# Foldable camera quadcopter

**Who needs it and why**
- Beginners and families who want pictures from the air, at home and in the garden on calm, dry days.
- They carry it in a small shoulder bag and expect to fly within a minute of taking it out.

**Targets**
- 100,000 a year.
- Folded, battery fitted: goes into a bag pocket of 165 × 125 × 60 mm.
- Ready to fly: no more than 320 mm either way over the rotors, for use indoors.
- Take-off mass under 200 g.
- Flight time 0.16 h on one charge; electrical rating 3.7 V, 23 W.
- Lift at least 1.5 times its weight on a full battery.
- Video of 1280 × 720. The view can be set before take-off, from level to at least 50° down. The lens must not touch a flat floor at any setting.

**Loads and environment**
- Full thrust of 0.75 N at each rotor.
- A user forces an unfolded joint past its end with 0.5 N m.
- Air at 0 to 35 °C.

**Handling and safety**
- Unfolding, aiming the camera and changing the battery need no tools and leave no loose pieces.
- A battery can't be fitted the wrong way up.
- No wires on the outside.
- All rotors stop on the pilot's command, and within 0.5 s when one is blocked.

**Must work with**
- Chargers with a micro-USB B plug.
- Our hand controller and the user's phone, both on 2.4 GHz, at 30 m.

**The maker**
- A contract manufacturer of radio-controlled toys and small appliances. It has a tool room, machining, sheet metal, plastics, printing, painting and electronics assembly, and suppliers of castings, springs, textiles, electrical parts and fasteners.

# The design

## What hovering costs

The pieces add up to 174 g, so each rotor must hold 0.174 × 9.81 / 4 = 0.43 N. Power falls as the rotor grows, so the rotors nearly fill the space between their shafts: 134 mm across, on shafts 150 mm apart sideways and 140 mm lengthwise. Front and rear discs then miss each other by nearly 6 mm. I estimate hover at 5,450 rpm and 4.6 N mm, which is 2.6 W at each shaft.

## Fold and drive: the options

| Choice | Option | Result |
|---|---|---|
| Fold | Arms swing flat, 125° about upright axes | Taken |
| | Fixed arms, only the blades fold | Pods of 24 mm on these shafts span 174 × 164 mm; the pocket is 165 × 125 |
| | Arms drop about level axes | Arm and pod hang 49 mm below the hinge and the roof is 16 mm above it: 65 mm, over 60 |
| Drive | Small brushed motor, geared 68 : 11 | Taken |
| | Same motor, direct | Hover needs 4.6 N mm; the motor is rated at 0.94 |
| | Direct, on a rotor of half the diameter | Twice the power: 5.3 W a shaft, 21 W for four before motor losses, against 23 W |
| | Brushless, direct | No gears or brushes to wear, but a three-phase driver for each rotor; a brushed motor needs one transistor |

Folded, the pods lie beside the body, with about 1.5 mm between the screw bosses of front and rear.

## Gears above a landing foot

A coreless motor of 8.5 × 20 mm hangs shaft down beside the rotor shaft. Through 6.18 : 1 at 90 %, hover asks 4.6 / (6.18 × 0.9) = 0.83 N mm of it, against 0.94 rated. At the 3 A limit it gives 1.66 N mm, or 9.2 at the rotor.

The 1.96 mm shaft runs in two bronze bushes, 16.4 mm apart between centres. Thrust lifts it 0.4 mm until the gear's hub runs on the lower bush; the teeth still lie within the pinion's width.

One moulding holds the motor and both bushes, and one steel in its mould forms the motor's seat and the lower bush seat, so the gear centres don't depend on assembly. A translucent foot closes the gears from below and lets a lamp shine through. Rotor air enters slots over the motor, runs down the can and leaves through three vents in the foot.

The motor can still runs about 50 K above the air by estimate. On a 35 °C day that is near where ABS softens, and a motor that comes loose in flight brings the aircraft down. The arm is therefore moulded in a PC-ABS blend that softens above 110 °C. Its grip on motor and bushes has to be tested hot before release.

## An arm that stays open

The arm's round root turns between an upper cheek on the frame and a lower one on the shell. A rotor's reaction torque pushes its arm toward folding, with up to 9.2 N mm. An acetal spring drops into a notch in the root; I estimate about 60 N mm to leave the open notch, still to be tested.

Lugs over and under the root take a forced arm. At a mean radius of 4.8 mm, 500 N mm is 104 N, on about 6.2 mm² of contact: 17 MPa in ABS, if both share the load. At the folded end only the lower lug bears, at about 31 MPa.

## Blades that open themselves

Each blade turns freely on a 3 mm post of the hub, and spin flings it straight. The cap sits on the tips of both posts, so one screw holds it and carries no torque.

## Aiming the camera, and keeping it off the floor

The view is set before take-off, so a motorised mount would add mass for nothing. The housing turns between two cheeks, O-rings hold the angle, and keys stop it at 0 and 60°.

The lens rim sweeps 12.0 mm about an axis only 8.6 mm above the pods' undersides. A 5 mm peg under each pod lifts the axis to 13.6 mm, which leaves 1.6 mm.

The camera's flat cable crosses a gap of about 3 mm behind the housing, where it would show. The mount's floor runs forward under this gap and ends in an upright lip, 0.7 mm clear of the housing at every tilt. A raised corner on each bracket covers the cable from the side. Slots beside the lip leave the brackets free to spring.

## Battery and wiring

The flight takes 23 W × 0.16 h = 3.7 Wh. A 1,200 mAh cell holds 4.4 Wh. Its case slides in from the tail and latches; two rails in the bay meet bevels on its lower edges and stop it upside down.

Motor and lamp leads run inside each arm, round the hinge post and up through the hollow pivot to plugs on the flight board. Motors have 3 A plugs; lamps and video have smaller ones that can't be confused with them.

The four motor plugs are alike. Swapping them would harm no circuit, but the aircraft would flip at take-off, blades turning. So the motor leads are too short to swap. By estimate their routes take 79 mm to a front socket and 93 to a rear one; to reach across to the other side they would need 94 and 100, even pulled tight with the arm folded. They are cut to 85 and 95 mm when the plugs are crimped on, and each arm needs a mark, front or rear, which isn't in the model yet. The first arms must confirm these lengths.

## Pieces and processes

At 100,000 a year, and up to 400,000 of some pieces, moulds suit nearly every made piece.

| Pieces | Material | Process | What it asks of the shape |
|---|---|---|---|
| Frame, lower shell, canopy, fascia, button, arm covers, hub caps, camera mount, cheeks and housing, battery case and lid | ABS | Injection moulding | Walls mostly 1.1 to 1.2 mm, draft, rounded corners between long walls; 3° where steels shut on each other |
| Arms | PC-ABS | Injection moulding | Same, with ribs that grip motor and bushes |
| Feet, nose windows | PC | Injection moulding | Same; they pass light |
| Detents, main gears | Acetal | Injection moulding | Gear teeth and bore in one steel |
| Hubs | PA6-GF30 | Injection moulding | Stem and bore in the core |
| Blades, two hands | PP | Injection moulding | Edges 0.4 mm thick |
| Rotor shafts | Stainless steel 420 | Cold heading, knurling, hardening, grinding | Thinner tip, so that its knurl passes the bushes |
| Flight board | FR4 | Etched, four layers, reflowed | Placed parts on top |
| Barometer tape and foam | Foam | Die cutting | Flat outlines |

Bought: motors with pinions, bushes, cell, charger, connectors, camera and video modules, lamps, O-rings, switch, aerials and thread-forming screws.

## Building and opening it

1. Press bushes and motor into the arm. Pass the shaft with its gear up through the bushes, and press on the hub while the shaft's head can stand on an anvil. Close the arm with cover and foot.
2. Build camera and mount, and screw them under the lower shell with its detents in place.
3. Screw the board into the frame. Turn the frame over, set in the arms, add the shell and drive the hinge screws.
4. Plug in the leads from above, fit the canopy, slide in the battery, then add blades and caps.

A worn drive is changed as a whole arm. That means taking out the battery and eight screws, lifting the canopy, unplugging, and removing the lower shell.

## Check against the brief

| Target | Verdict |
|---|---|
| 100,000 a year | Processes suit it; not costed |
| Pocket 165 × 125 × 60 mm | Met: about 151 × 112 × 52 at the camera's worst angle, blades laid back |
| Open, 320 mm | Met: about 285 × 275 |
| Under 200 g | Met at 174 g, though 17 g over my own aim of 157 |
| 0.16 h; 3.7 V, 23 W | Motors take 4 × 1.6 A × 2.6 V = 16.6 W and video about 1 W; to be tested with switching losses |
| Lift 1.5 × weight, full battery | To be tested; estimated at 2.9 N / 1.71 N = 1.7 |
| 1280 × 720; 50° down; lens clear | Met: 60°, 1.6 mm clear |
| Thrust 0.75 N | To be tested at the hub's grip on its shaft; the arm sees only 28 N mm at its hinge |
| Joint forced with 0.5 N m | To be tested; 17 MPa on the open stop |
| 0 to 35 °C | To be tested, above all the arms' grip on hot motors |
| No tools, no loose pieces, battery one way up | Met: arms, camera and the pack's latch move by hand, and the bay's rails stop a pack upside down |
| Flying within a minute | Not timed yet; try it with first users, phone link included |
| No wires outside | Met: the camera mount's lip and brackets cover the flat cable behind the housing |
| Stop on command or when blocked | Power to all four is cut after 0.2 s at the current limit, but they have no brakes and coast on. A halt within 0.5 s isn't shown: measure the run-down, and add a braking transistor to each motor if it takes over 0.3 s |
| Micro-USB B | Met: the socket is in the pack's side, free once the pack is drawn out |
| 2.4 GHz at 30 m | To be tested |

Weak spots that remain:
- Lift falls to about 1.3 times the weight at 3.5 V, so the last minutes climb slowly.
- Brushes wear, and the gears aren't sealed against dust and hair.
- The folded stop has little strength in hand. This stays open: force it with 0.5 N m too, and enlarge the lower lug and the block that it meets if it yields.

design.py (build123d, millimetres) builds the pieces and their assembly, and ends with product, the parts list, where each made piece names the folder of its shop programs. Its other words: bodies: what moves as one, the first standing still; joins: how the copies of a body hold; joints: a tree, each at 0 in the pose drawn; after: joints that move first; holds_by: the pair that keeps a setting, or hand, or load; stops: copies that meet at the end of a range; couples: gears, screws, belts and cables; followers: pushed along until they touch; cables: drawn only; order: each copy with the way it comes from, and how far; show: about six seconds of the product at work; comes_out: pulls right out; limbs: a latch, tab or flap that bends as part of its piece; yearly: how many are made in a year; spec: the ratings, loads, sizes and flows of such a product; drives: what moves each axis; tools: tool points with their payload; balances: it walks, flies, swims or balances. Part 1 of 3:

FILE: design.py
"""Folding camera quadcopter: four geared brushed drives on swing-out arms, a hand-tilted camera and a slide-in battery."""

import functools
import math
from collections import namedtuple

from build123d import *


# Moulding
WALL = 1.1
DRAFT = 1.0
FINE_DRAFT = 0.5  # ribs, bores and guides
SHUT_DRAFT = 3  # edges of notches and windows, where cavity and core shut on each other
COVE = WALL / 2  # radius of the inside corners between walls
GATE_ROOM = 0.6  # kept free in front of a gate, for its vestige
PLAY = 0.2  # on the diameter, where mouldings run on each other
CRUSH = 0.1  # interference on the diameter over crush ribs, twice what a core pin's size strays
KNURL_PRESS = 0.02  # at the knurl's middle; its crests stand 0.1 proud a side and cut their own splines
LEAD_IN = 0.3

# Thread-forming screws; the plastic that they displace locks them
SMALL_SCREW, SMALL_SCREW_L, SMALL_PILOT, SMALL_CLEAR, SMALL_WELL = 1.4, 6, 1.1, 1.6, 3.1
LARGE_SCREW, LARGE_SCREW_L, LARGE_PILOT, LARGE_CLEAR, LARGE_WELL = 1.7, 8, 1.35, 1.9, 3.7
SMALL_BOSS, LARGE_BOSS = 3.4, 4.0

# Skeleton: the nose points to -y; a corner is named by its end and by its side, left being -x; heights count from the pods' undersides
HINGE_X, HINGE_Y = 43, 51.5
ARM_ANGLE, ARM_LENGTH, FOLD = 30, 37, 125
CORNERS = {"front left": (-1, -1), "front right": (1, -1), "rear left": (-1, 1), "rear right": (1, 1)}
HUB_ANGLES = {"front left": -52, "front right": -126, "rear left": -118, "rear right": -52}
BLADE_LAGS = {"front left": (1, 11), "front right": (-3, -4), "rear left": (3, 2), "rear right": (-1, -1)}
CAMERA_Y, CAMERA_Z, TILT = -64.6, 8.6, 60
PEG_H = 5  # a landing peg under each pod keeps the lens 1.5 off the floor at any tilt

# Body
SEAM = 18.7  # between frame and lower shell, and between arm and cover
NOSE_Y, TAIL_Y, WAIST = -68.7, 63, 26.3
BODY_PLAN = [(20.8, NOSE_Y), (23, -62), (WAIST, -29), (WAIST, 9), (24.8, 44), (21.6, 60), (18.4, TAIL_Y)]
NOSE_R, CHIN_R, CHIN_T = 1.5, 1.7, 1.8
FLOOR_TOP = SEAM + WALL
SKIRT_Z, RIM_Z, NOSE_TOP, CHIN_Z = 24, 29.2, 30.6, 16.8
SKIRT_FRONT, SKIRT_REAR = -29, 32
SHELL_FRONT, SHELL_CORNER, SHELL_Z, SHELL_DRAFT = -54.5, (21, -50), 11.3, 2
BELLY_HALF, BELLY_FRONT, BELLY_Z = 18.3, -27, 4
BAY_HALF, BAY_FRONT, BAY_FLOOR = 16.95, -9.9, BELLY_Z + WALL
BULKHEAD_T, MOUTH_L, MOUTH_H = 1.15, 1.2, 0.6  # the bay's end wall, and the lead-in round its mouth
BODY_SCREWS = [(side * x, y) for x, y in ((14.7, -46.5), (21.3, 22)) for side in (-1, 1)]
BODY_SCREW_Z = SEAM - 1.2
VENT_W, VENT_L, VENT_PITCH = 1.6, 9, 4
HATCH_Y, HATCH_W, HATCH_L = -39.5, 10, 6  # in both floors, for the video plug

# Canopy: a shallow dome, cut by flat facets that each pass through three points
CANOPY_WALL, CANOPY_FRONT, CANOPY_TAIL = 1.2, -68.5, 63.3
DECK_R, DECK_Y, DECK_Z = 1200, 8, 35
FLANK = [(16.1, 63, 34.5), (21.7, -19, 34.5), (26.6, 4, 24)]
SHOULDER_TOP = [(25.6, -30, 34.1), (22.3, -68, 32.4), (28.5, -35, 32.9)]
SHOULDER_PLAN = [(27.6, CANOPY_FRONT), (28.8, -35), (21.9, -18)]
WING_ROOT, WING_TIP, WING_TOP = (16.6, 62, 33.2), (29.5, 26, 31), 33.4
WING_FACETS = [[WING_ROOT, WING_TIP, (21, 3, 33.3)], [WING_ROOT, WING_TIP, (21.7, 60, 30.7)]]
WING_PLAN = [(20.9, 2), (29.8, 26), (22, 60), (18.5, CANOPY_TAIL), (0, CANOPY_TAIL)]
PANEL_PLAN, PANEL_R, PANEL_STEP = [(21, -4), (10.6, 59.6)], 4, 0.4
SCOOP_R, SCOOP_Y, SCOOP_Z = 480, -1.4, 35.07
SCOOP_SIDE = [(13, CANOPY_FRONT, 30.4), (14.2, CANOPY_FRONT, 32.6), (12.8, -24, 34.5)]
BROW_HALF, BROW_Z = 12.9, 26.5

# Nose
FASCIA_FRONT = -70.2
FASCIA_BAR = [(16.5, 23.9), (20.1, 29.3), (15.7, 29.3), (13.1, 26.4)]  # x, z
FASCIA_BACK, FASCIA_FOOT = NOSE_Y + 1.4, FLOOR_TOP + COVE + GATE_ROOM
WINDOW_X, WINDOW_W, WINDOW_Z, WINDOW_T, WINDOW_LEG = 17.9, 4.2, FASCIA_BAR[1][1], 1.3, 4
NOSE_LAMP_Y, NOSE_LAMP_Z = -60.5, 26.5
LAMP_D, LAMP_FLANGE, LAMP_PITCH, LAMP_LEG = 3, 1, 2.54, 4

# Outriggers, each drawn about its hinge with x along the open arm; the arm folds toward -y
CHEEK_R, CHEEK_ROOM, CHEEK_DRAFT, CHEEK_REACH, CHEEK_FLARE = 7.4, 6.35, 3, 32, 3
CHEEK_TOP, CHEEK_RIM, CHEEK_SUNK = 29, 1.1, 0.6
CHEEK_CEILING = CHEEK_TOP - CHEEK_SUNK - WALL
SLOT_LOW, SLOT_HIGH, SLOT_END = 14, 23.5, 2.4
POST_D, POST_Z = 3.9, 15.4
SPIGOT_D, SPIGOT_Z, SPIGOT_GAP = 8.7, 21.8, 4.4  # hollow pivot, open toward the body for the leads
PIVOT_D, HINGE_SCREW_Z = 6, 13.6

# Stops of the fold: a lug over and one under the root, which together bear 15 N at the rotor shaft within 0.6 of yield
LUG_ANGLE, BLOCK_ANGLE = 35, 45  # half of a lug's arc, and all of a block's
UPPER_LUG_R, UPPER_LUG_Z, LOWER_LUG_R, LOWER_LUG_Z = (4.55, 5.7), 25.8, (3.2, 5.85), SHELL_Z + WALL + 0.2

# Detent: two leaves on an eye; one leans on a rib, and the other's nose drops into the arm's root
# The open notch holds the arm against a rotor that starts hard; the leaves taper from a round crotch, close under the eye
DETENT_ANGLE, DETENT_Z, DETENT_H, DETENT_BORE, DETENT_GRIP = 145, 16.45, 7.4, 3.4, 0.08
DETENT_R, DETENT_T, DETENT_TIP_T, DETENT_WEB, DETENT_CROTCH_R = 6.4, 1.6, 0.9, 1, 1.6
DETENT_NOSE, DETENT_NOSE_H, DETENT_DEPTH, DETENT_PRELOAD = 0.7, 4, 0.6, 0.2
OPEN_FLANKS, FOLDED_FLANKS = (45, 60), (35, 45)  # of the notches, from the root's tangent, toward the open and toward the folded end
DETENT_EYE, DETENT_HEEL = (DETENT_R + DETENT_T + DETENT_BORE / 2, 10.8), (DETENT_R + 2 * DETENT_T + DETENT_BORE, 3.2)

# Arm
ARM_LOW, ARM_HIGH = 14.2, 23.3
ARM_HALF, ARM_TOP_HALF, ROOT_R, ROOT_BORE = 5.8, 4.8, 6.1, 8.9
ARM_PAD_X, ARM_PAD_H, ARM_PAD_PROUD = (14, 19), 1.1, 0.35
ARM_SCREW_X, ARM_SCREW_Z, ARM_BOSS_Z = 10, 15.6, 16.8
LEAD_SLOT = 4.8  # from the pod into the arm

# Gearing
MODULE, PINION_TEETH, GEAR_TEETH, SHIFT, BACKLASH, PRESSURE_ANGLE = 0.3, 11, 68, 0.3, 0.07, 20
RATIO = GEAR_TEETH / PINION_TEETH
MESH_PLAY = 0.05  # on the centres: the teeth neither bind nor lose touch if the mould strays by 0.1
MOTOR_X = ARM_LENGTH - MODULE * (PINION_TEETH + GEAR_TEETH) / 2 - MESH_PLAY
PINION_Z, PINION_W, PINION_BORE = 8.6, 3, 0.99
GEAR_Z, GEAR_W, GEAR_WEB, GEAR_RIM_R, GEAR_HUB_D, GEAR_HUB_Z = 9.1, 2, 0.9, 8.3, 4, (7.8, 11.8)  # the rotor lifts 0.4 until this hub runs on the lower bush
GEAR_SPOKES, GEAR_SPOKE_W = 6, 1.6
MOTOR_Z = 12.2  # its front face; the shaft points down
CORELESS_MOTOR_D = 8.5  # can diameter
CORELESS_MOTOR_L = 20  # can length, without the front bearing's nose
CORELESS_MOTOR_SHAFT = 1.0  # shaft diameter
CORELESS_MOTOR_E = 5  # shaft length from the front face
CORELESS_MOTOR_NOSE = 3.0  # diameter of the front bearing's nose
BUSH_BORE, BUSH_D, BUSH_L, BUSH_Z = 2, 4, 3, (12.2, 28.6)
BUSH_RIBS, BUSH_RIB_R = 4, 0.3  # they touch a tenth of the bush's round, so the column's hoop stress stays near 15 MPa
SHAFT_D, SHAFT_TIP_D, SHAFT_HEAD_D, SHAFT_HEAD_H, SHAFT_STEP, SHAFT_TOP = 1.96, 1.7, 3.2, 0.8, 32, 37.5

# Pod
POD_Z, POD_R, POD_SHOULDER, LOBE_R, LOBE_SHOULDER = 8, 12.1, 27.8, 7.6, 27.3
POD_ROOM, LOBE_ROOM = 10.85, 6.35
CROWN_R, CROWN_TOP, WELL_R, WELL_FLOOR, COLUMN_R = 7.4, 31.5, 6.3, 26.5, 3.2
CROWN_FLUTES, FLUTE_DEPTH = 8, 0.7
TOWER_R, TOWER_TOP, TOWER_SLOTS, TOWER_SLOT_W, TOWER_NOTCH_R, TOWER_HOLE = 6.3, 35.5, 4, 2, 3.8, 1.6
MOTOR_RIBS, RIB, RIB_TIP_R = (0, 65, 135, -135, -65), 1, 3.92
EAR_R, EAR_ANGLE, EAR_D, EAR_TOP, EAR_Z = 13.2, 30, 3.9, 20.2, 6.3
EARS = [(ARM_LENGTH + EAR_R * math.cos(math.radians(EAR_ANGLE)), side * EAR_R * math.sin(math.radians(EAR_ANGLE))) for side in (-1, 1)]
LEG_X, LEG_D, LEG_Z = MOTOR_X - 9.3, 4.8, 2.8
FOOT_SCREWS = [*EARS, (LEG_X, 0)]
FOOT_R, FOOT_DRAFT, FOOT_FLANGE, FOOT_LIP = 11.1, 4, 1.1, 0.5
MOTOR_REST_R = (2.8, 5.9)
POD_LAMP_X, POD_LAMP_Z = 32, 3.4
PEG_X, PEG_R, PEG_TIP_R = ARM_LENGTH + 1.5, 4, 1.7
FOOT_VENTS, FOOT_VENT_L = [(MOTOR_X + dx, 0) for dx in (-2.6, 2.6, 5.4)], 8  # rotor air enters the tower, runs down the can and leaves here: 1.25 W warm it by about 50 K

# Rotor
HUB_L, HUB_W, HUB_Z, HUB_T, HUB_GAP, CAP_T = 21, 7, 38.8, 1.3, 3.5, 2
STEM_D, STEM_Z = 5, 31.7
HUB_PILOT = 1.2  # wider in glass-filled nylon
CAP_Z = HUB_Z + HUB_T + HUB_GAP
PIN_R, PIN_D, PIN_TIP_D, PIN_TIP_L = 7, 3, 1.6, 0.9
EYE_D, BLADE_L = 6.8, 60
BLADE_PLAN = [(0, 3, 0), (18.9, 8.3, 30), (BLADE_L, 5.7, 1.2), (BLADE_L, -3.7, 2.5), (29, -10, 40), (17, -13.7, 4), (1.5, -2.9, 0)]  # x, y, corner radius; the leading edge is at +y
BLADE_CAMBER, BLADE_COLLAR_R = 0.004, 6
BLADE_LAND = 0.4  # the edges' thickness
AEROFOIL = [(0, 0), (0.14, 0.55), (0.4, 0.92), (0.7, 1), (0.88, 0.75), (1, 0)]  # share of the chord from the trailing edge, share of the swell from land to full thickness
# x, height, pitch slope, thickness, and the section's ends, just outside the plan; the trailing corner passes 1.3 over the motor's tower, and droops 0.9 in its play
BLADE_STATIONS = [(-6, 42.2, 0.02, 1.6, -6, 6), (0, 42.2, 0.09, 1.6, -5.8, 5.6), (6, 42.1, 0.2, 1.5, -7.6, 5.8), (12, 41.9, 0.26, 1.4, -11.2, 6.9), (18, 41.6, 0.29, 1.3, -13.3, 8.1),
                  (24, 41.3, 0.32, 1.2, -12, 8.2), (30, 40.9, 0.33, 1.15, -10.2, 7.9), (36, 40.6, 0.32, 1.1, -8.9, 7.5), (42, 40.3, 0.3, 1.05, -7.7, 7.1), (48, 40, 0.27, 1, -6.4, 6.7),
                  (54, 39.7, 0.24, 0.95, -5.2, 6.4), (60, 39.4, 0.21, 0.9, -4, 6), (66, 39.1, 0.18, 0.85, -2.8, 5.6)]
BLADE_FOLD = (-103, 112)  # toward the trailing edge, toward the leading edge
PACK_SKEW = 18  # folded blades lie turned in over the canopy

# Camera, drawn about its axis
DRUM_R, DRUM_HALF, BALL_R, BALL_HALF = 5.2, 10.5, 7.2, 8.2
BARREL_R, BARREL_L, BARREL_ROOM_L = 7.05, 10, 6.5
BEZEL_R, BEZEL_STEPS, BEZEL_STEP = 6.2, 4, 0.55
LENS_D, SENSOR_W, SENSOR_BACK, SENSOR_FRONT = 6, 8, 0.6, 2.4
SENSOR_RIB_X, SENSOR_PLAY = 2.7, 0.03  # four ribs keep the horizon level within half a degree
TRUNNION_D, TRUNNION_L, KEY_R, KEY_D = 4.2, 2.6, 2.9, 1.5
HALF_SCREWS, HALF_SCREW_Z = [(-5.7, 0), (5.7, 0)], -1.8
FLEX_W, FLEX_Z = 5, -3.4
DISC_R, DISC_X, DISC_T, DISC_TAB = 7, 11, 4, 2
CHEEK_PILOT_Z = -1.4
RING_BORE, RING_CORD, RING_GROOVE = 8, 1, 0.25  # greased O-ring 8 x 1; the brackets spring apart and press it, which holds the camera's tilt
BRACKET_R, BRACKET_T, KNOB_R, KNOB_T = 6.3, 1.25, 4.1, 1.2
BRACKET_X = DISC_X + DISC_T
MOUNT_HALF, MOUNT_FOOT_HALF, MOUNT_Z, MOUNT_FRONT, MOUNT_REAR = 20.5, 17.9, 0.7, -58.2, BELLY_FRONT - COVE - 0.05
MOUNT_SCREWS, MOUNT_PINS, MOUNT_PIN_D = [(-12, -33), (12, -33)], [(-15.5, -51.6), (15.5, -51.6)], 1.6
MOUNT_SCREW_Z = SHELL_Z - 2.5
LIP_HALF, LIP_Z, SCREEN_Z = 13.3, 4, 16  # a lip under the camera's flex, and the height of the brackets' corners beside it
VIDEO_W, VIDEO_L, VIDEO_T, VIDEO_Y, VIDEO_Z = 25, 15, 0.8, -44.5, 3.2

# Flight board and what is soldered to it
BOARD_HALF, BOARD_FRONT, BOARD_REAR, BOARD_Z, BOARD_T, BOARD_CORNER = 22.6, -32, 16, 23.8, 1, 1.5
BOARD_TOP = BOARD_Z + BOARD_T
BOARD_SCREWS, BOARD_HOLE = [(side * 19.4, y) for y in (-19, 3) for side in (-1, 1)], 1.7
Connector = namedtuple("Connector", "ways pitch width height mouth back hole depth out")  # mouth and back from the pins; the plug goes in by depth and stands out by out
MOTOR_PLUG = Connector(2, 2.5, 7.5, 4.2, 6.7, 1.5, 1, 5, 1.5)  # JST EH, side entry
LAMP_PLUG, NOSE_PLUG, VIDEO_PLUG = (Connector(ways, 1.25, 1.75 + 1.25 * ways, 3.5, 4.45, 1.05, 0.5, 3.2, 1) for ways in (2, 3, 4))  # Molex PicoBlade, side entry
PLUG_WALL, PLUG_GRIP = 0.55, 0.04
MOTOR_SOCKET_X, LAMP_SOCKET_X, VIDEO_SOCKET_X, NOSE_SOCKET_X = 16.9, 9.9, -3.3, 3.9
SOCKETS = {**{f"{name} motor": (MOTOR_PLUG, sx * MOTOR_SOCKET_X, sy) for name, (sx, sy) in CORNERS.items()},  # kind, x, and the way its mouth faces along y
           **{f"{name} lamp": (LAMP_PLUG, sx * LAMP_SOCKET_X, sy) for name, (sx, sy) in CORNERS.items()},
           "video": (VIDEO_PLUG, VIDEO_SOCKET_X, -1), "nose": (NOSE_PLUG, NOSE_SOCKET_X, -1)}
SWITCH_AT, SWITCH_HOLE = (0, -21.3), 1
TACT_SWITCH_W = 6  # body, both ways
TACT_SWITCH_H = 5  # height of the button's top over the board
TACT_SWITCH_HB = 3.5  # height of the body over the board
TACT_SWITCH_BUTTON = 3.5  # button diameter
TACT_SWITCH_RIM = 5  # height of the button's round part; below H if a square head for a cap stands on it
TACT_SWITCH_SQ = 0.0  # side of the square head, 0 if none
TACT_SWITCH_PX = 6.5  # terminals apart along x, middle of hole or pad
TACT_SWITCH_PY = 4.5  # terminals apart along y
TACT_SWITCH_LEG = 0.7  # terminal width
TACT_SWITCH_PIN = 3.5  # terminal length below the board's top, 0 for surface mount
TACT_SWITCH_SPAN = 7  # width over the terminals
TACT_SWITCH_TRAVEL = 0.25  # to the click
BUTTON_D, BUTTON_FLANGE_D, BUTTON_PLAY = 4, 6.5, 0.2
BUTTON_SUNK, DISH_D, DISH_DEPTH = 0.1, 8.4, 0.8  # it lies inside the belly's face, where a grip doesn't press it
BUTTON_STROKE, BUTTON_OVERRUN = BUTTON_PLAY + TACT_SWITCH_TRAVEL, 0.2  # past the click the board gives, with under 20 N, until the flange meets the frame
BUTTON_SEAT = SEAM - BUTTON_STROKE - BUTTON_OVERRUN - WALL
CONTACT_W, CONTACT_T, CONTACT_Z, CONTACT_PITCH, CONTACT_BLADE, CONTACT_HOLE = 13, 5, 14.5, 7, (0.6, 4.5, 3), 2
CONTACT_PLAY, CONTACT_LOW, CONTACT_SEAT_TOP = 0.1, CONTACT_Z - 3, 16  # the block stands in a seat of the shell, which takes the push and the pull on its blades
CONTACT_FACE = BAY_FRONT - BULKHEAD_T - CONTACT_PLAY
CONTACT_Y = CONTACT_FACE - CONTACT_T / 2
BARO_AT, FOAM_W, FOAM_T, FOAM_CORNER, FOAM_WINDOW, TAPE_T = (-10.5, -3.6), 10.4, 3, 1, 4.4, 1.5
AERIAL_AT, VIDEO_AERIAL_AT, AERIAL_HOLE = (-5, 13), (6, 6.6), 0.8
AERIAL_D, AERIAL_RISE, AERIAL_L = 0.7, 3, 28  # a quarter wave at 2.4 GHz
AERIAL_CLEAR = 8.7  # the video aerial runs so far away from its module before it turns along the mount's rear wall

# Battery pack
PACK_HALF, PACK_FRONT, PACK_REAR = 16.7, BAY_FRONT + 0.1, TAIL_Y + 0.4
PACK_Z, PACK_RIM = BAY_FLOOR + 0.1, SEAM - 0.2 - WALL
PACK_FLOOR = PACK_Z + WALL
PACK_KEY, PACK_LEAD_IN = 1.7, 0.8  # its lower edges are bevelled to pass two rails in the bay, which stop it upside down
CELL_W, CELL_L, CELL_T, CELL_Y = 30, 48, 9, 0.2
LATCH_ROOT, LATCH_W, LATCH_SLIT, LATCH_CATCH, LATCH_BARB, LATCH_ANGLE = 46.7, 21, 1.1, 58.3, 0.9, 6
LATCH_TIP = PACK_REAR - WALL - LATCH_SLIT
LATCH_PLAY, LATCH_LIFT = 0.5, 1.45  # behind the barbs, and up to the tongue's stop on the lid, where it bears 28 MPa; a thumb frees it with about 7 N
THUMB_W, THUMB_RIBS = 13, [(55.4, 1.5), (57.9, 2), (60.4, 2.5)]  # y, height: they stand out through a notch in the belly, and the thumb that presses them draws the pack
JACK_L, JACK_H = 6, 5.4
CHARGER_W, CHARGER_H, CHARGER_T, CHARGER_RIB_X = 26, 9.5, 1, 5.5  # it stands between socket and cell, so that no lead passes the pouch
CHARGER_FRONT, CHARGER_END, CHARGER_TOP = PACK_FRONT + JACK_L + 1.35, PACK_HALF - WALL - 0.3, PACK_RIM - 0.1
USB_W, USB_H, USB_L = 7.5, 2.6, 5.5  # micro-USB B receptacle


def lean(height, draft=DRAFT):
    return abs(height) * math.tan(math.radians(draft))


def polar(r, angle):
    return r * math.cos(math.radians(angle)), r * math.sin(math.radians(angle))


def both_sides(half):
    """The closed outline whose right half runs through these points."""
    return [*half, *((-x, y) for x, y in reversed(half) if x)]


def outline(points, inset=0):
    with BuildSketch() as sketch:
        Polygon(*points, align=None)
        if inset:
            offset(amount=-inset, kind=Kind.INTERSECTION)
    return sketch.sketch


def tapered(sketch, z0, z1, draft=DRAFT):
    """The sketch at height z0, drawn up or down to z1 and narrowing by the draft."""
    face = sketch.face() if sketch.face().normal_at().Z > 0 else -sketch.face()
    solid = Solid.extrude_taper(face, (0, 0, abs(z1 - z0)), draft) if draft else Solid.extrude(face, (0, 0, abs(z1 - z0)))
    return (solid if z1 > z0 else solid.mirror(Plane.XY)).moved(Pos(0, 0, z0))


def coved(room, level=0):
    """A hollow with the corners round its floor rounded; at level -1, those round its ceiling."""
    return room.fillet(COVE, room.edges().group_by(Axis.Z)[level])


def pad(xs, ys, z0, z1, mode=Mode.ADD, draft=DRAFT):
    """A rib, block or pocket that spans xs and ys at z0 and narrows toward z1."""
    (x0, x1), (y0, y1) = sorted(xs), sorted(ys)
    add(tapered(outline([(x0, y0), (x1, y0), (x1, y1), (x0, y1)]), z0, z1, draft), mode=mode)


def posts(places, d, z0, z1, mode=Mode.ADD, draft=FINE_DRAFT):
    """Bosses or holes that are d across at z0 and narrow toward z1."""
    height, planes = abs(z1 - z0), [Plane((x, y, z0), x_dir=(1, 0, 0), z_dir=(0, 0, z1 - z0)) for x, y in places]
    add([Solid.make_cone(d / 2, d / 2 - lean(height, draft), height, p) if draft else Solid.make_cylinder(d / 2, height, p) for p in planes], mode=mode)


def holes(places, d, z0, z1, draft=0):
    posts(places, d, z0, z1, Mode.SUBTRACT, draft)


def lead_ins(places, d, z, way):
    """Chamfers the mouths of holes that run from height z in that way along z."""
    holes(places, d + 2 * LEAD_IN, z, z + way * (LEAD_IN + 0.1), 45)


def turned(profile, x=0, arc=360):
    """The profile (r, z) revolved about an upright axis at x."""
    with BuildPart() as body:
        with BuildSketch(Plane.XZ):
            Polygon(*profile, align=None)
        revolve(axis=Axis.Z, revolution_arc=arc)
    return body.part.moved(Pos(x, 0, 0))


def sector(radii, zs, start, arc):
    """A block of a ring about the z axis, from the angle start anticlockwise."""
    (r0, r1), (z0, z1) = radii, zs
    add(turned([(r0, z0), (r1, z0), (r1, z1), (r0, z1)], arc=arc).moved(Rot(0, 0, start)))


def span(width, centre=0):
    return centre - width / 2, centre + width / 2


def at_hinges(shape):
    """Four copies of a shape that is drawn about one hinge, mirrored to the corners."""
    right = shape.moved(Pos(HINGE_X, HINGE_Y) * Rot(0, 0, ARM_ANGLE))
    rear = [right, right.mirror(Plane.YZ)]
    return [*rear, *(s.mirror(Plane.XZ) for s in rear)]


ORIGIN = [(0, 0)]
HINGES = [(sx * HINGE_X, sy * HINGE_Y) for sx, sy in CORNERS.values()]


# ---------------------------------------------------------------- canopy


def facet(points, inset=0):
    """The plane through three points, facing up, sunk by inset."""
    a, b, c = map(Vector, points)
    normal = (b - a).cross(c - a).normalized()
    return Plane(a, z_dir=normal if normal.Z > 0 else -normal).offset(-inset)


def skirts(plan):
    """Drafted upright facets along a line that runs anticlockwise round the canopy."""
    inward = lambda a, b: Vector(a[1] - b[1], b[0] - a[0]).normalized() * lean(10)
    return [[(*a, SKIRT_Z), (*b, SKIRT_Z), Vector(*a, SKIRT_Z + 10) + inward(a, b)] for a, b in zip(plan, plan[1:])]


def flipped(facets):
    return [[(-Vector(p).X, Vector(p).Y, Vector(p).Z) for p in f] for f in facets]


def faceted(xs, ys, top, facets, inset, keep=Keep.BOTTOM):
    with BuildPart() as body:
        pad(xs, ys, SKIRT_Z - (1 if inset else 0), top, draft=0)
        for points in facets:
            split(bisect_by=facet(points, inset), keep=keep)
    return body.part


def dome(inset):
    return Solid.make_sphere(DECK_R - inset).moved(Pos(0, DECK_Y, DECK_Z - DECK_R) * Rot(0, 90, 0))


def eaves(room):
    """The edges at which the ceiling of a faceted hollow turns down into its leaning sides."""
    ceiling = [edge for face in room.faces() if face.normal_at().Z > 0.8 for edge in face.edges()]
    sides = [face for face in room.faces() if 0.01 < face.normal_at().Z < 0.6]
    uphill = lambda face: Vector(0, 0, 0.05).project_to_plane(Plane(face))
    return [edge for face in sides for edge in face.edges() if edge in ceiling and not face.is_inside(edge @ 0.5 + uphill(face), 0.001)]


@functools.cache
def canopy_body(inset=0, cove=0):
    """The canopy's outside; with an inset, the room under it, which is open at the nose and has its corners rounded by cove."""
    wide, high = span(70), DECK_Z + 2
    middle = [FLANK, *skirts([(WAIST, 0), (WAIST, 1)]), *skirts(WING_PLAN[2:4])]
    shoulder = [SHOULDER_TOP, *skirts(SHOULDER_PLAN)]
    wing = faceted((12, 35), (0, 70), WING_TOP - inset - cove / 2, [*WING_FACETS, *skirts(WING_PLAN)], inset)
    with BuildPart() as scoop:
        add(faceted(wide, (CANOPY_FRONT - 30, -12), high, [SCOOP_SIDE, *flipped([SCOOP_SIDE])], inset, Keep.TOP))
        with Locations((0, SCOOP_Y, SCOOP_Z - SCOOP_R)):
            Cylinder(SCOOP_R - inset, 80, rotation=(0, 90, 0), mode=Mode.SUBTRACT)
    with BuildPart() as border:  # sunk strip round the raised centre panel
        pad(span(60), (PANEL_PLAN[0][1] + 1, 70), RIM_Z, high, draft=0)
        with BuildSketch() as panel:
            add(outline(both_sides([(PANEL_PLAN[0][0] + 1, PANEL_PLAN[0][1] - 6), PANEL_PLAN[1]]), inset))
            fillet(panel.vertices().group_by(Axis.Y)[-1], PANEL_R - inset)
        extrude(amount=high, dir=(0, 0, 1), mode=Mode.SUBTRACT)
        add(dome(inset + PANEL_STEP), mode=Mode.SUBTRACT)
    with BuildPart() as body:
        add(faceted(wide, (SKIRT_FRONT - 1, 70), high, [*middle, *flipped(middle), *skirts(WING_PLAN[3:])], inset))
        add(faceted(wide, (CANOPY_FRONT - (20 if inset else 0), SHOULDER_PLAN[2][1] + 2), high, [*shoulder, *flipped(shoulder)], inset))
        if not cove:
            add([wing, wing.mirror(Plane.YZ)])
        add(dome(inset), mode=Mode.INTERSECT)
        add([scoop.part, border.part], mode=Mode.SUBTRACT)
        if cove:  # the wings' hollows are rounded on their own
            fillet(eaves(body.part), cove)
            wing = wing.fillet(cove, eaves(wing))
            add([wing, wing.mirror(Plane.YZ)])
    return body.part


def over_outriggers():
    """What the canopy's rim leaves free ahead of and behind its skirt."""
    with BuildPart() as free:
        for ys in ((-120, SKIRT_FRONT), (SKIRT_REAR, 120)):
            pad(span(160), ys, SKIRT_Z - 2, RIM_Z, draft=3)
    return free.part


def make_canopy():
    with BuildPart() as inside:
        posts(BODY_SCREWS, LARGE_BOSS + 0.2, DECK_Z, FLOOR_TOP)
        with BuildSketch(Plane.XY.offset(BROW_Z)):  # the brow comes down into the nose fascia
            with Locations((0, CANOPY_FRONT + 0.65)):
                Rectangle(2 * BROW_HALF, 1.1)
        with BuildSketch(Plane.XY.offset(WINDOW_Z + 0.1)):
            with Locations((0, CANOPY_FRONT + 0.65)):
                Rectangle(2 * FASCIA_BAR[2][0] - 0.4, 1.2)
        with BuildSketch(Plane.XY.offset(WING_TOP)):
            with Locations((0, CANOPY_FRONT + 0.65)):
                Rectangle(2 * FASCIA_BAR[2][0], 1.3)
        loft(ruled=True)
    with BuildPart() as canopy:
        add(canopy_body())
        add([canopy_body(CANOPY_WALL, COVE), over_outriggers()], mode=Mode.SUBTRACT)
        add(inside.part - (Solid.make_box(80, 160, 20).moved(Pos(-40, -80, RIM_Z - 0.5)) - canopy_body(CANOPY_WALL / 2)))
        holes(BODY_SCREWS, LARGE_PILOT + 0.05, FLOOR_TOP, NOSE_TOP, FINE_DRAFT)
    return canopy.part


# ---------------------------------------------------------------- frame and lower shell


def cheek_plan(r):
    """An outrigger seen from above; it widens toward the body on the side to which the arm folds."""
    side = polar(r, CHEEK_FLARE - 90)
    with BuildSketch() as plan:
        with BuildLine():
            Polyline((0, r), (-CHEEK_REACH, r), (-CHEEK_REACH, side[1] - lean(CHEEK_REACH + side[0], CHEEK_FLARE)), side)
            ThreePointArc(side, (r, 0), (0, r))
        make_face()
    return plan.sketch


def arm_slot(z):
    """The gap in an outrigger that its arm sweeps, from the seam to height z; its ends follow the arm's sloping sides."""
    with BuildPart() as slot:
        for height, closer in ((SEAM, 0), (z, ARM_HALF - ARM_TOP_HALF)):
            side = Vector(*polar(ARM_HALF + 0.4 - closer, DETENT_ANGLE))
            along = Vector(*polar(1, -FOLD))
            with BuildSketch(Plane.XY.offset(height)):
                Polygon((SLOT_END + closer / 2, 9), (SLOT_END + closer / 2, 0), side + along * 3, side + along * 17, (10, -11), (10, 9), align=None)
        loft(ruled=True)
    return slot.part


def outrigger_rooms():
    """The hollows under the upper cheeks, each with its mouth into the body."""
    body = tapered(outline(both_sides(BODY_PLAN), 1.7), CHEEK_TOP, SEAM - 1, CHEEK_DRAFT)
    return [room - body for room in at_hinges(coved(tapered(cheek_plan(CHEEK_ROOM), SEAM, CHEEK_CEILING, CHEEK_DRAFT), -1))]


def fascia_bar(grow=0):
    return outline(both_sides(FASCIA_BAR), -grow)


def bay_mouth(z, way, half):
    """The lead-in at the bay's floor or ceiling, which lies at height z and opens in that way."""
    end, flared = TAIL_Y - (0.3 if way < 0 else 0), z + way * MOUTH_H
    with BuildPart() as mouth:
        with BuildSketch(Plane.YZ):
            Polygon((end - MOUTH_L, z), (110, z), (110, flared), (end, flared), align=None)
        extrude(amount=half, both=True)
    return mouth.part


def make_frame():
    plan = both_sides(BODY_PLAN)
    with BuildSketch() as outside:
        add(outline(plan))
        fillet(outside.vertices().group_by(Axis.Y)[0], NOSE_R)
    with BuildPart() as chin:
        with BuildSketch(Plane.XZ.offset(-NOSE_Y - CHIN_T)) as lip:
            Polygon(*both_sides([(BODY_PLAN[0][0] - 1.2, CHIN_Z), (BODY_PLAN[0][0] - 0.1, SEAM)]), align=None)
            fillet(lip.vertices().group_by(Axis.Y)[0], CHIN_R)
        extrude(amount=CHIN_T + 1)
        add(tapered(outside.sketch, SEAM, CHIN_Z - 1, 10), mode=Mode.INTERSECT)
    with BuildPart() as cheek:
        add(tapered(cheek_plan(CHEEK_R), SEAM, CHEEK_TOP, CHEEK_DRAFT))
        fillet(cheek.edges().group_by(Axis.Z)[-1].sort_by(Axis.X)[1:], 0.4)
        add(tapered(cheek_plan(CHEEK_R - lean(CHEEK_TOP - SEAM, CHEEK_DRAFT) - CHEEK_RIM), CHEEK_TOP, CHEEK_TOP - CHEEK_SUNK, 30), mode=Mode.SUBTRACT)
    with BuildPart() as pivot:
        posts(ORIGIN, SPIGOT_D, CHEEK_CEILING, SPIGOT_Z)
        chamfer(pivot.edges().sort_by(Axis.Z)[0], LEAD_IN)
        holes(ORIGIN, SPIGOT_D - 2.1, SPIGOT_Z, CHEEK_CEILING, FINE_DRAFT)
        pad((-6, 0), span(SPIGOT_GAP), SPIGOT_Z, CHEEK_CEILING, Mode.SUBTRACT)
        posts(ORIGIN, POST_D, CHEEK_CEILING, POST_Z)
        with PolarLocations(0, 3, -90, 270):
            pad((POST_D / 2 - 0.4, SPIGOT_D / 2 - 0.5), span(RIB + 0.3), CHEEK_CEILING, SPIGOT_Z, draft=FINE_DRAFT)
        with Locations(Rot(0, 0, DETENT_ANGLE) * Pos(DETENT_EYE) * Rot(0, 0, -DETENT_ANGLE)):  # keeps the detent on its post
            pad(span(DETENT_BORE + 2), span(1.3), CHEEK_CEILING, DETENT_Z + DETENT_H / 2 + PLAY, draft=FINE_DRAFT)
        holes(ORIGIN, LARGE_PILOT + 0.05, POST_Z, HINGE_SCREW_Z + LARGE_SCREW_L + 1, FINE_DRAFT)
        sector((SPIGOT_D / 2 - 0.5, CHEEK_ROOM), (SLOT_HIGH, CHEEK_CEILING), LUG_ANGLE, BLOCK_ANGLE / 2)  # the open arm's upper lug meets this
    with BuildPart() as frame:
        add(tapered(outside.sketch, SEAM, NOSE_TOP))
        pad(span(70), (SHELL_FRONT, 80), NOSE_TOP, RIM_Z, Mode.SUBTRACT, 0)
        pad(span(70), (SKIRT_FRONT - 0.5, SKIRT_REAR + 0.5), RIM_Z, SKIRT_Z, Mode.SUBTRACT, 3)
        add(at_hinges(cheek.part))
        add(coved(tapered(outline(plan, 1.2), NOSE_TOP, FLOOR_TOP, FINE_DRAFT)), mode=Mode.SUBTRACT)
        add([*outrigger_rooms(), *at_hinges(arm_slot(SLOT_HIGH))], mode=Mode.SUBTRACT)
        add(at_hinges(pivot.part))
        # nose: chin, seat of the fascia, cradles of the lamps
        add(chin.part)
        (low_x, low_z), (high_x, high_z) = FASCIA_BAR[:2]
        with BuildSketch(Plane.XZ.offset(-FASCIA_BACK - 0.3)):
            Polygon(*both_sides([(low_x + 0.1, low_z - 0.1), (high_x + 0.15, high_z), (high_x + 0.2, NOSE_TOP + 1)]), align=None)
        extrude(amount=3, mode=Mode.SUBTRACT)
        for side in (-1, 1):
            pad(span(1.2, side * 8), (FASCIA_BACK + WALL + 0.05, FASCIA_BACK + 4), FLOOR_TOP, low_z, draft=FINE_DRAFT)
            pad(span(5.4, side * WINDOW_X), span(1.3, NOSE_LAMP_Y - LAMP_FLANGE - 0.65), FLOOR_TOP, NOSE_LAMP_Z, draft=FINE_DRAFT)
            with Locations((side * WINDOW_X, NOSE_LAMP_Y - 2, NOSE_LAMP_Z)):
                Cylinder(LAMP_D / 2 + 0.03, 3, rotation=(90, 0, 0), mode=Mode.SUBTRACT)
        # floor: carries the board and is the ceiling of the battery bay
        posts(BOARD_SCREWS, SMALL_BOSS, FLOOR_TOP, BOARD_Z)
        holes(BOARD_SCREWS, SMALL_PILOT, BOARD_Z, SEAM)
        posts(BODY_SCREWS[:2], LARGE_BOSS + 2.4, FLOOR_TOP, FLOOR_TOP + 1, draft=0)
        holes(BODY_SCREWS[:2], LARGE_BOSS + 0.45, FLOOR_TOP + 1, FLOOR_TOP, 10)
        holes(BODY_SCREWS, LARGE_CLEAR, SEAM, FLOOR_TOP)
        add(bay_mouth(SEAM, 1, BAY_HALF), mode=Mode.SUBTRACT)
        posts([SWITCH_AT], BUTTON_FLANGE_D + 2.3, SEAM, BUTTON_SEAT + 0.3)  # cup in which the button stands while the body is closed, upside down
        holes([SWITCH_AT], BUTTON_FLANGE_D + 0.4, BUTTON_SEAT + 0.3, SEAM, DRAFT)
        with BuildSketch(Plane.XY.offset(SEAM)):
            with Locations((0, CONTACT_FACE - CONTACT_T - 0.3)):
                RectangleRounded(CONTACT_W + 1, CONTACT_T + BULKHEAD_T + CONTACT_BLADE[1] + 1, 0.5, align=(Align.CENTER, Align.MIN))
            with Locations(SWITCH_AT):
                Circle(TACT_SWITCH_BUTTON / 2 + 0.4)
            with Locations((VIDEO_SOCKET_X, HATCH_Y)):
                RectangleRounded(HATCH_W, HATCH_L, 1)
            with Locations((0, 27)), GridLocations(0, 20, 1, 3):
                RectangleRounded(22, 15, 3)
        extrude(amount=WALL, mode=Mode.SUBTRACT)
    return frame.part


def shell_plan(inset=0):
    (x0, y0), (x1, y1), (front_x, side_y) = *BODY_PLAN[1:3], SHELL_CORNER
    return outline(both_sides([(front_x, SHELL_FRONT), (x0 + (x1 - x0) * (side_y - y0) / (y1 - y0), side_y), *BODY_PLAN[2:]]), inset)


def key_facets(rise=0, run=1):
    """The bevels along the pack's lower edges; with a rise, their lead-ins, which die out that run behind its nose."""
    x = PACK_HALF - PACK_KEY
    right = [(x, PACK_FRONT, PACK_Z + rise), (x + 1, PACK_FRONT, PACK_Z + rise + 1), (x, PACK_FRONT + run, PACK_Z)]
    return [right, *flipped([right])]


def bay():
    """The battery's way in from the tail, with a rail in each lower corner; the sides of its mouth flare, and lean outward."""
    throat, flared = TAIL_Y - 2 * MOUTH_L, BAY_HALF + MOUTH_H
    with BuildPart() as room:
        pad(span(2 * BAY_HALF), (BAY_FRONT, 110), SEAM, BAY_FLOOR, draft=FINE_DRAFT)
        add(tapered(outline(both_sides([(BAY_HALF - MOUTH_H, throat - MOUTH_L), (flared, throat + MOUTH_L), (flared, 110)])), SEAM, BAY_FLOOR, SHUT_DRAFT))
        for points in key_facets():
            split(bisect_by=facet(points, PLAY), keep=Keep.TOP)
        fillet(room.faces().sort_by(Axis.Y)[0].edges().sort_by(Axis.Z)[:-1], COVE)
        add(bay_mouth(BAY_FLOOR, -1, PACK_HALF - PACK_KEY))
    return room.part

def make_lower_shell():
    floor, beside = SHELL_Z + WALL, CONTACT_W / 2 + 0.8
    with BuildPart() as pivot:
        posts(ORIGIN, PIVOT_D, floor, POST_Z + 0.6)
        chamfer(pivot.edges().sort_by(Axis.Z)[-1], LEAD_IN)
        holes(ORIGIN, POST_D + 0.1, POST_Z + 0.6, POST_Z, 10)
        for reach, start in ((CHEEK_ROOM, LUG_ANGLE), (ROOT_R - 0.1, -FOLD - LUG_ANGLE - BLOCK_ANGLE)):  # the root rides on these blocks, and its lower lug swings between them
            sector((PIVOT_D / 2 - 0.5, reach), (floor, SLOT_LOW), start, BLOCK_ANGLE)
    with BuildPart() as seat:  # post of the detent's eye, with three crush ribs, and the rib that its heel leans on
        shoulder, rib_r = DETENT_Z - DETENT_H / 2, 1.3
        with Locations(Rot(0, 0, DETENT_ANGLE)):
            posts([DETENT_EYE], DETENT_BORE + 1.2, floor, shoulder)
            posts([DETENT_EYE], DETENT_BORE - 0.05, shoulder, SEAM - LEAD_IN)
            posts([DETENT_EYE], DETENT_BORE - 0.15, SEAM - LEAD_IN, SEAM, draft=30)
            ribs = [tuple(map(sum, zip(DETENT_EYE, polar((DETENT_BORE + DETENT_GRIP) / 2 - 0.4, angle)))) for angle in (0, 120, 240)]
            posts(ribs, 0.8, shoulder, DETENT_Z + 1, draft=0)
            posts(ribs, 0.8, DETENT_Z + 1, DETENT_Z + 1.6, draft=15)
            posts([(DETENT_HEEL[0] + rib_r - lean(DETENT_Z - floor, FINE_DRAFT), DETENT_HEEL[1])], 2 * rib_r, floor, SEAM - 0.2)
    with BuildPart() as cheek:
        add(tapered(cheek_plan(CHEEK_R), SEAM, SHELL_Z, SHELL_DRAFT))
        fillet(cheek.edges().group_by(Axis.Z)[0].sort_by(Axis.X)[1:], 0.6)
    with BuildPart() as belly:
        pad(span(2 * BELLY_HALF), (BELLY_FRONT, TAIL_Y - 0.3), SHELL_Z, BELLY_Z, draft=SHELL_DRAFT)
        fillet(belly.edges().group_by(Axis.Z)[0].sort_by(Axis.Y)[:3], 0.8)
        pad(span(2 * (BELLY_HALF + WALL)), (BELLY_FRONT - WALL, TAIL_Y - 0.3), SHELL_Z, floor, draft=0)  # its front and sides run into the floor with a radius
        root = belly.edges().filter_by_position(Axis.Z, *span(0.1, SHELL_Z)).filter_by_position(Axis.X, *span(2 * BELLY_HALF + 0.1))
        fillet(root.filter_by_position(Axis.Y, BELLY_FRONT - 0.1, TAIL_Y - 1), COVE)
        add(tapered(shell_plan(), SEAM, BELLY_Z, SHELL_DRAFT), mode=Mode.INTERSECT)
    with BuildPart() as room:  # over the floor, round the battery bay's walls and the blocks of the rear screws
        add([tapered(shell_plan(WALL), SEAM, floor, SHELL_DRAFT), *at_hinges(tapered(cheek_plan(CHEEK_ROOM), SEAM, floor, SHELL_DRAFT))])
        pad(span(2 * (BAY_HALF + WALL)), (BAY_FRONT - BULKHEAD_T, TAIL_Y), floor, SEAM, Mode.SUBTRACT, FINE_DRAFT)
        pad(span(2 * WAIST), span(LARGE_WELL + 2.2, BODY_SCREWS[2][1]), floor, SEAM, Mode.SUBTRACT)
        pad(span(2 * WAIST), (TAIL_Y - 2 * MOUTH_L, TAIL_Y), floor, SEAM, Mode.SUBTRACT)  # solid beside the bay's flared mouth
    with BuildPart() as well:  # in the belly, ahead of the bay; two ribs tie the bulkhead to its front wall
        pad(span(2 * BAY_HALF), (BELLY_FRONT + 1.3, BAY_FRONT - BULKHEAD_T + lean(SEAM - floor, FINE_DRAFT)), SEAM, BAY_FLOOR, draft=FINE_DRAFT)
        for side in (-1, 1):
            pad(span(1.25, side * beside), (BELLY_FRONT, BAY_FRONT), BAY_FLOOR, SEAM, Mode.SUBTRACT, FINE_DRAFT)
    with BuildPart() as shell:
        add([tapered(shell_plan(), SEAM, SHELL_Z, SHELL_DRAFT), belly.part, *at_hinges(cheek.part)])
        add([*(coved(part) for part in room.solids()), *at_hinges(arm_slot(SLOT_LOW))], mode=Mode.SUBTRACT)
        add([*at_hinges(pivot.part), *at_hinges(seat.part)])
        # battery bay, with a bulkhead that the pack stops on, a window for its barbs and a notch for the thumb
        add([bay(), *(coved(part) for part in well.solids())], mode=Mode.SUBTRACT)
        with BuildSketch(Plane.XY.offset(BELLY_Z)):
            with Locations((0, LATCH_CATCH + LATCH_PLAY)):
                RectangleRounded(LATCH_W + 1.4, 5.5, 0.5, align=(Align.CENTER, Align.MAX))
            with Locations((0, TAIL_Y)):
                SlotOverall(2 * (TAIL_Y - LATCH_ROOT), THUMB_W + 1.4, rotation=90)
            with Locations((0, 18)), GridLocations(VENT_L + 4, VENT_PITCH, 2, 9):
                SlotOverall(VENT_L, VENT_W)
        extrude(amount=WALL, mode=Mode.SUBTRACT)
        # seat of the battery contacts: slots for the blades, and on each side a rib that ties the bulkhead to a lug ahead of the block
        ahead = CONTACT_FACE - CONTACT_T - CONTACT_PLAY + lean(CONTACT_Z - BAY_FLOOR, FINE_DRAFT)
        for side in (-1, 1):
            pad(span(CONTACT_BLADE[0] + 1.2, side * CONTACT_PITCH / 2), span(5, BAY_FRONT), SEAM, CONTACT_Z - CONTACT_BLADE[2] / 2 - 0.4, Mode.SUBTRACT, 2)
            pad(span(1.25, side * beside), (BELLY_FRONT + 0.7, BAY_FRONT - 0.5), BAY_FLOOR, CONTACT_SEAT_TOP, draft=FINE_DRAFT)
            pad((side * (beside - 3), side * beside), (ahead - 1.35, ahead), BAY_FLOOR, CONTACT_SEAT_TOP, draft=FINE_DRAFT)
        # guide of the power button, and its dish
        posts([SWITCH_AT], BUTTON_D + 2.7, BAY_FLOOR, BUTTON_SEAT)
        holes([SWITCH_AT], BUTTON_D + 0.45, BUTTON_SEAT, BELLY_Z, FINE_DRAFT)
        lead_ins([SWITCH_AT], BUTTON_D + 0.45, BUTTON_SEAT, -1)
        holes([SWITCH_AT], DISH_D, BELLY_Z, BELLY_Z + DISH_DEPTH, 65)
        # screws
        posts(BODY_SCREWS[:2], LARGE_WELL + 2.2, floor, SEAM)
        holes(BODY_SCREWS, LARGE_WELL, SHELL_Z, BODY_SCREW_Z, FINE_DRAFT)
        holes(HINGES, LARGE_WELL, SHELL_Z, HINGE_SCREW_Z)
        holes([*BODY_SCREWS, *HINGES], LARGE_CLEAR, SHELL_Z, SEAM)
        posts(MOUNT_SCREWS, LARGE_BOSS, floor, SEAM - 0.2)
        holes(MOUNT_SCREWS, LARGE_PILOT, SHELL_Z, SEAM - 1.2)
        holes(MOUNT_PINS, MOUNT_PIN_D + 0.2, SHELL_Z, floor)
        with BuildSketch(Plane.XY.offset(SHELL_Z)):
            with Locations((VIDEO_SOCKET_X, HATCH_Y)):
                RectangleRounded(HATCH_W, HATCH_L, 1)
        extrude(amount=WALL, mode=Mode.SUBTRACT)
    return shell.part


def make_nose_fascia():
    low_x = FASCIA_BAR[0][0]
    with BuildPart() as fascia:
        add(tapered(fascia_bar(), -FASCIA_BACK, -FASCIA_FRONT, DRAFT).moved(Rot(90, 0, 0)))
        with BuildSketch(Plane.XZ.offset(-FASCIA_BACK)):  # flange behind the frame's wall
            Polygon(*both_sides([(low_x - 1.2, FASCIA_FOOT), (low_x - 1.2, FASCIA_BAR[3][1] - 0.1)]), align=None)
        extrude(amount=-WALL)
    return fascia.part


def make_nose_window():
    with BuildPart() as window:
        with BuildSketch(Plane.YZ):  # its leg leads the lamp's light up
            back = FASCIA_BACK - FASCIA_FRONT
            Polygon((0, 0), (back, 0), (back + 0.1, -WINDOW_LEG), (back + WINDOW_T - 0.1, -WINDOW_LEG), (back + WINDOW_T, 0), (back + 0.4, WINDOW_T), (0.2, WINDOW_T), align=None)
        extrude(amount=WINDOW_W / 2, both=True)
    return window.part


def make_power_button():
    top = BUTTON_SEAT + WALL
    with BuildPart() as button:
        posts(ORIGIN, BUTTON_D + 0.15, BUTTON_SEAT, BELLY_Z + BUTTON_SUNK)
        fillet(button.edges().sort_by(Axis.Z)[0], 0.6)
        posts(ORIGIN, BUTTON_FLANGE_D, BUTTON_SEAT, top)
        posts(ORIGIN, TACT_SWITCH_BUTTON - 0.5, top, BOARD_Z - TACT_SWITCH_H - BUTTON_PLAY)
    return button.part


def make_detent():  # as moulded, so its nose reaches into the root by the preload; it turns over for the other hand
    (eye_x, eye_y), (heel_x, heel_y) = DETENT_EYE, DETENT_HEEL
    crotch_y, nose_top = eye_y - DETENT_BORE / 2 - DETENT_WEB, DETENT_NOSE_H / 2
    with BuildPart() as detent:
        with BuildSketch() as plan:
            with BuildLine():
                Polyline((DETENT_R, eye_y), (DETENT_R, -1.1), (DETENT_R + DETENT_TIP_T, -1.1), (DETENT_R + DETENT_T, crotch_y), (heel_x - DETENT_T, crotch_y),
                         (heel_x - DETENT_TIP_T, heel_y - 1), (heel_x, heel_y - 1), (heel_x, eye_y))
                ThreePointArc((heel_x, eye_y), (eye_x, eye_y + heel_x - eye_x), (DETENT_R, eye_y))
            make_face()
            fillet(plan.vertices().filter_by_position(Axis.Y, *span(0.1, crotch_y)), DETENT_CROTCH_R)
        add(tapered(plan.sketch, 0, DETENT_H / 2, FINE_DRAFT))
        with BuildSketch() as nose:
            with Locations((ROOT_R - DETENT_DEPTH - DETENT_PRELOAD, 0)):
                SlotOverall(2, 2 * DETENT_NOSE, align=(Align.MIN, Align.CENTER))
        extrude(amount=nose_top - 0.5)
        add(tapered(nose.sketch, nose_top - 0.5, nose_top, 45))
        holes([DETENT_EYE], DETENT_BORE + 0.07, DETENT_H / 2, 0, FINE_DRAFT)
        mirror(about=Plane.XY)
    return detent.part


# ---------------------------------------------------------------- arm and pod

ROTOR_AT, MOTOR_AT = [(ARM_LENGTH, 0)], [(MOTOR_X, 0)]


def beam(z, inset=0, x0=0, x1=MOTOR_X):
    """Half of the arm's six-sided section, from the seam to height z."""
    way = math.copysign(1, z - SEAM)
    with BuildPart() as half:
        with BuildSketch(Plane.YZ.offset(x0)):
            Polygon(*both_sides([(ARM_HALF - inset, SEAM), (ARM_TOP_HALF - 0.8 * inset, z - way * inset)]), align=None)
        extrude(amount=x1 - x0, dir=(1, 0, 0))
    return half.part


def side_pads(z):
    """Half of the round-ended pad on each side of the arm."""
    with BuildPart() as pads:
        with BuildSketch(Plane.XZ):
            with Locations((sum(ARM_PAD_X) / 2, SEAM)):
                SlotOverall(ARM_PAD_X[1] - ARM_PAD_X[0], 2 * ARM_PAD_H)
        extrude(amount=ROOT_R + 1, both=True)
        pad((0, MOTOR_X), span(2 * (ARM_HALF + ARM_PAD_PROUD)), SEAM, z, Mode.INTERSECT, 12)
    return pads.part


def pod_rooms(grow=0):
    """The hollows of both lobes and of the motor's tower."""
    ceiling, top = LOBE_SHOULDER - WALL + grow, TOWER_TOP - WALL + grow
    tower = TOWER_R - WALL + grow
    gear_room = [(0, POD_Z), (POD_ROOM + grow, POD_Z), (POD_ROOM + grow - lean(19, FINE_DRAFT), POD_SHOULDER - 1.4 + grow), (CROWN_R + 1.1, CROWN_TOP - 3.3 + grow),
                 (CROWN_R + 0.05 - grow, CROWN_TOP - 3.3 + grow), (CROWN_R - grow, WELL_FLOOR - WALL + grow), (0, WELL_FLOOR - WALL + grow)]
    motor_room = [(0, POD_Z), (LOBE_ROOM + grow, POD_Z), (LOBE_ROOM + grow - lean(19, FINE_DRAFT), ceiling), (tower, ceiling), (tower - lean(8), top), (0, top)]
    return [turned(gear_room, ARM_LENGTH), turned(motor_room, MOTOR_X)]


def lead_slot():
    with BuildPart() as slot:
        pad((MOTOR_X - LOBE_R - 1, MOTOR_X - 4), span(LEAD_SLOT), POD_Z, ARM_HIGH - WALL, draft=FINE_DRAFT)
    return slot.part


def tower_slots():  # their sides lean, so that the steel in them can shut on the core
    grown = lean(TOWER_TOP + 1 - (TOWER_TOP + LOBE_SHOULDER) / 2, SHUT_DRAFT)  # width and depth hold at half their height
    with BuildSketch() as notch:
        with Locations((TOWER_NOTCH_R - grown, 0)):
            SlotOverall(TOWER_R - TOWER_NOTCH_R + TOWER_SLOT_W + grown, TOWER_SLOT_W + 2 * grown, align=(Align.MIN, Align.CENTER))
    with BuildPart() as slots:
        with Locations(*MOTOR_AT), PolarLocations(0, TOWER_SLOTS):
            add(tapered(notch.sketch, TOWER_TOP + 1, LOBE_SHOULDER, SHUT_DRAFT))
    return slots.part


def make_arm():
    crown_slope = (CROWN_TOP - POD_SHOULDER) / (POD_R - lean(POD_SHOULDER - SEAM) - CROWN_R)
    flute = turned([(WELL_R - 0.5, CROWN_TOP - FLUTE_DEPTH), (CROWN_R - 0.3, CROWN_TOP - FLUTE_DEPTH), (POD_R - 0.3, CROWN_TOP - FLUTE_DEPTH - crown_slope * (POD_R - CROWN_R)),
                    (POD_R + 0.5, CROWN_TOP - FLUTE_DEPTH - crown_slope * (POD_R - CROWN_R)), (POD_R + 0.5, CROWN_TOP + 1), (WELL_R - 0.5, CROWN_TOP + 1)], arc=180 / CROWN_FLUTES)
    with BuildPart() as gear_lobe:
        add(turned([(0, POD_Z), (POD_R - lean(SEAM - POD_Z), POD_Z), (POD_R, SEAM), (POD_R - lean(POD_SHOULDER - SEAM), POD_SHOULDER), (CROWN_R, CROWN_TOP),
                    (WELL_R, CROWN_TOP), (WELL_R - lean(5), WELL_FLOOR), (COLUMN_R + lean(5), WELL_FLOOR), (COLUMN_R, CROWN_TOP), (0, CROWN_TOP)]))
        with PolarLocations(0, CROWN_FLUTES, -90 / CROWN_FLUTES):
            add(flute, mode=Mode.SUBTRACT)
        for angle in (-EAR_ANGLE, EAR_ANGLE):  # screw bosses, each with a gusset on top
            with Locations(Rot(0, 0, angle)):
                posts([(EAR_R, 0)], EAR_D, SEAM, POD_Z)
                posts([(EAR_R, 0)], EAR_D, SEAM, EAR_TOP - 0.5, draft=0)
                posts([(EAR_R, 0)], EAR_D, EAR_TOP - 0.5, EAR_TOP, draft=45)
                posts([(EAR_R - 1, 0)], 2.6, EAR_TOP, EAR_TOP + 2.2, draft=25)
    with BuildPart() as motor_lobe:
        add(turned([(0, POD_Z), (LOBE_R - lean(SEAM - POD_Z), POD_Z), (LOBE_R, SEAM), (LOBE_R - lean(LOBE_SHOULDER - SEAM), LOBE_SHOULDER), (TOWER_R, LOBE_SHOULDER),
                    (TOWER_R - lean(TOWER_TOP - LOBE_SHOULDER), TOWER_TOP), (0, TOWER_TOP)], MOTOR_X))
        rims = motor_lobe.edges().filter_by(GeomType.CIRCLE).group_by(Axis.Z)
        fillet([rims[-1][0], rims[-2].sort_by(SortBy.RADIUS)[-1]], 0.4)
    rear, half = MOTOR_Z + CORELESS_MOTOR_L, RIB / 2 + 0.15
    crush_rib = outline([(RIB_TIP_R, 0), (RIB_TIP_R + half, -half), (TOWER_R - 0.7, -half), (TOWER_R - 0.7, half), (RIB_TIP_R + half, half)])
    with BuildPart() as grip:  # crush ribs that grip the motor's can and stop its rear end
        for angle in MOTOR_RIBS:
            with Locations(Pos(MOTOR_X, 0) * Rot(0, 0, angle)):
                add(tapered(crush_rib, rear, MOTOR_Z + 1, FINE_DRAFT))
                pad((5, LOBE_ROOM + 0.5), span(RIB + 0.15), LOBE_SHOULDER - WALL + 0.1, MOTOR_Z + 1, draft=FINE_DRAFT)
                if angle:
                    pad((3.2, TOWER_R - 0.6), span(RIB + 0.4), TOWER_TOP - WALL + 0.2, rear, draft=FINE_DRAFT)
        pad((MOTOR_X + 5, ARM_LENGTH), span(RIB + 0.15), WELL_FLOOR - WALL + 0.1, MOTOR_Z + 1, draft=FINE_DRAFT)
        holes(MOTOR_AT, CORELESS_MOTOR_D - CRUSH, MOTOR_Z, rear)
        holes(MOTOR_AT, CORELESS_MOTOR_D + 0.6, MOTOR_Z + 1, MOTOR_Z + 2.2, 20)
    with BuildPart() as arm:
        add([gear_lobe.part.moved(Pos(ARM_LENGTH, 0)), motor_lobe.part, beam(ARM_HIGH)])
        posts(ORIGIN, 2 * ROOT_R, SEAM, ARM_HIGH, draft=CHEEK_DRAFT)
        add(side_pads(ARM_HIGH))
        with BuildPart(mode=Mode.SUBTRACT):  # channel for the leads
            add(beam(ARM_HIGH, WALL, x0=1.5))
            posts(MOTOR_AT, 2 * LOBE_R + 0.2, ARM_HIGH, SEAM, Mode.SUBTRACT, DRAFT)
        add([*pod_rooms(), lead_slot()], mode=Mode.SUBTRACT)
        holes(ORIGIN, ROOT_BORE, SEAM, ARM_HIGH, FINE_DRAFT)
        sector(UPPER_LUG_R, (ARM_HIGH, UPPER_LUG_Z), -LUG_ANGLE, 2 * LUG_ANGLE)
        add(grip.part)
        add(tower_slots(), mode=Mode.SUBTRACT)
        holes(MOTOR_AT, TOWER_HOLE, TOWER_TOP - WALL, TOWER_TOP)
        # column of the rotor shaft, with crush ribs and a shoulder for a bush at each end
        posts(ROTOR_AT, 2 * COLUMN_R + 0.4, WELL_FLOOR - WALL, BUSH_Z[0] + 0.1, draft=DRAFT)
        holes(ROTOR_AT, BUSH_D - 0.8, BUSH_Z[0], BUSH_Z[1], FINE_DRAFT)
        with BuildSketch(*(Plane((ARM_LENGTH, 0, z)) for z in BUSH_Z)):
            Circle((BUSH_D + CRUSH) / 2)
            with PolarLocations((BUSH_D - CRUSH) / 2 + BUSH_RIB_R, BUSH_RIBS):
                Circle(BUSH_RIB_R, mode=Mode.SUBTRACT)
        extrude(amount=BUSH_L, mode=Mode.SUBTRACT)
        lead_ins(ROTOR_AT, BUSH_D - CRUSH, BUSH_Z[0] + 0.1, 1)
        lead_ins(ROTOR_AT, BUSH_D - CRUSH, CROWN_TOP, -1)
        posts([(ARM_SCREW_X, 0)], SMALL_BOSS, ARM_HIGH - WALL, ARM_BOSS_Z)
        holes([(ARM_SCREW_X, 0)], SMALL_PILOT + 0.05, ARM_BOSS_Z, ARM_HIGH - WALL, FINE_DRAFT)
        holes(EARS, SMALL_PILOT + 0.05, POD_Z, POD_Z + 6, FINE_DRAFT)
    return arm.part
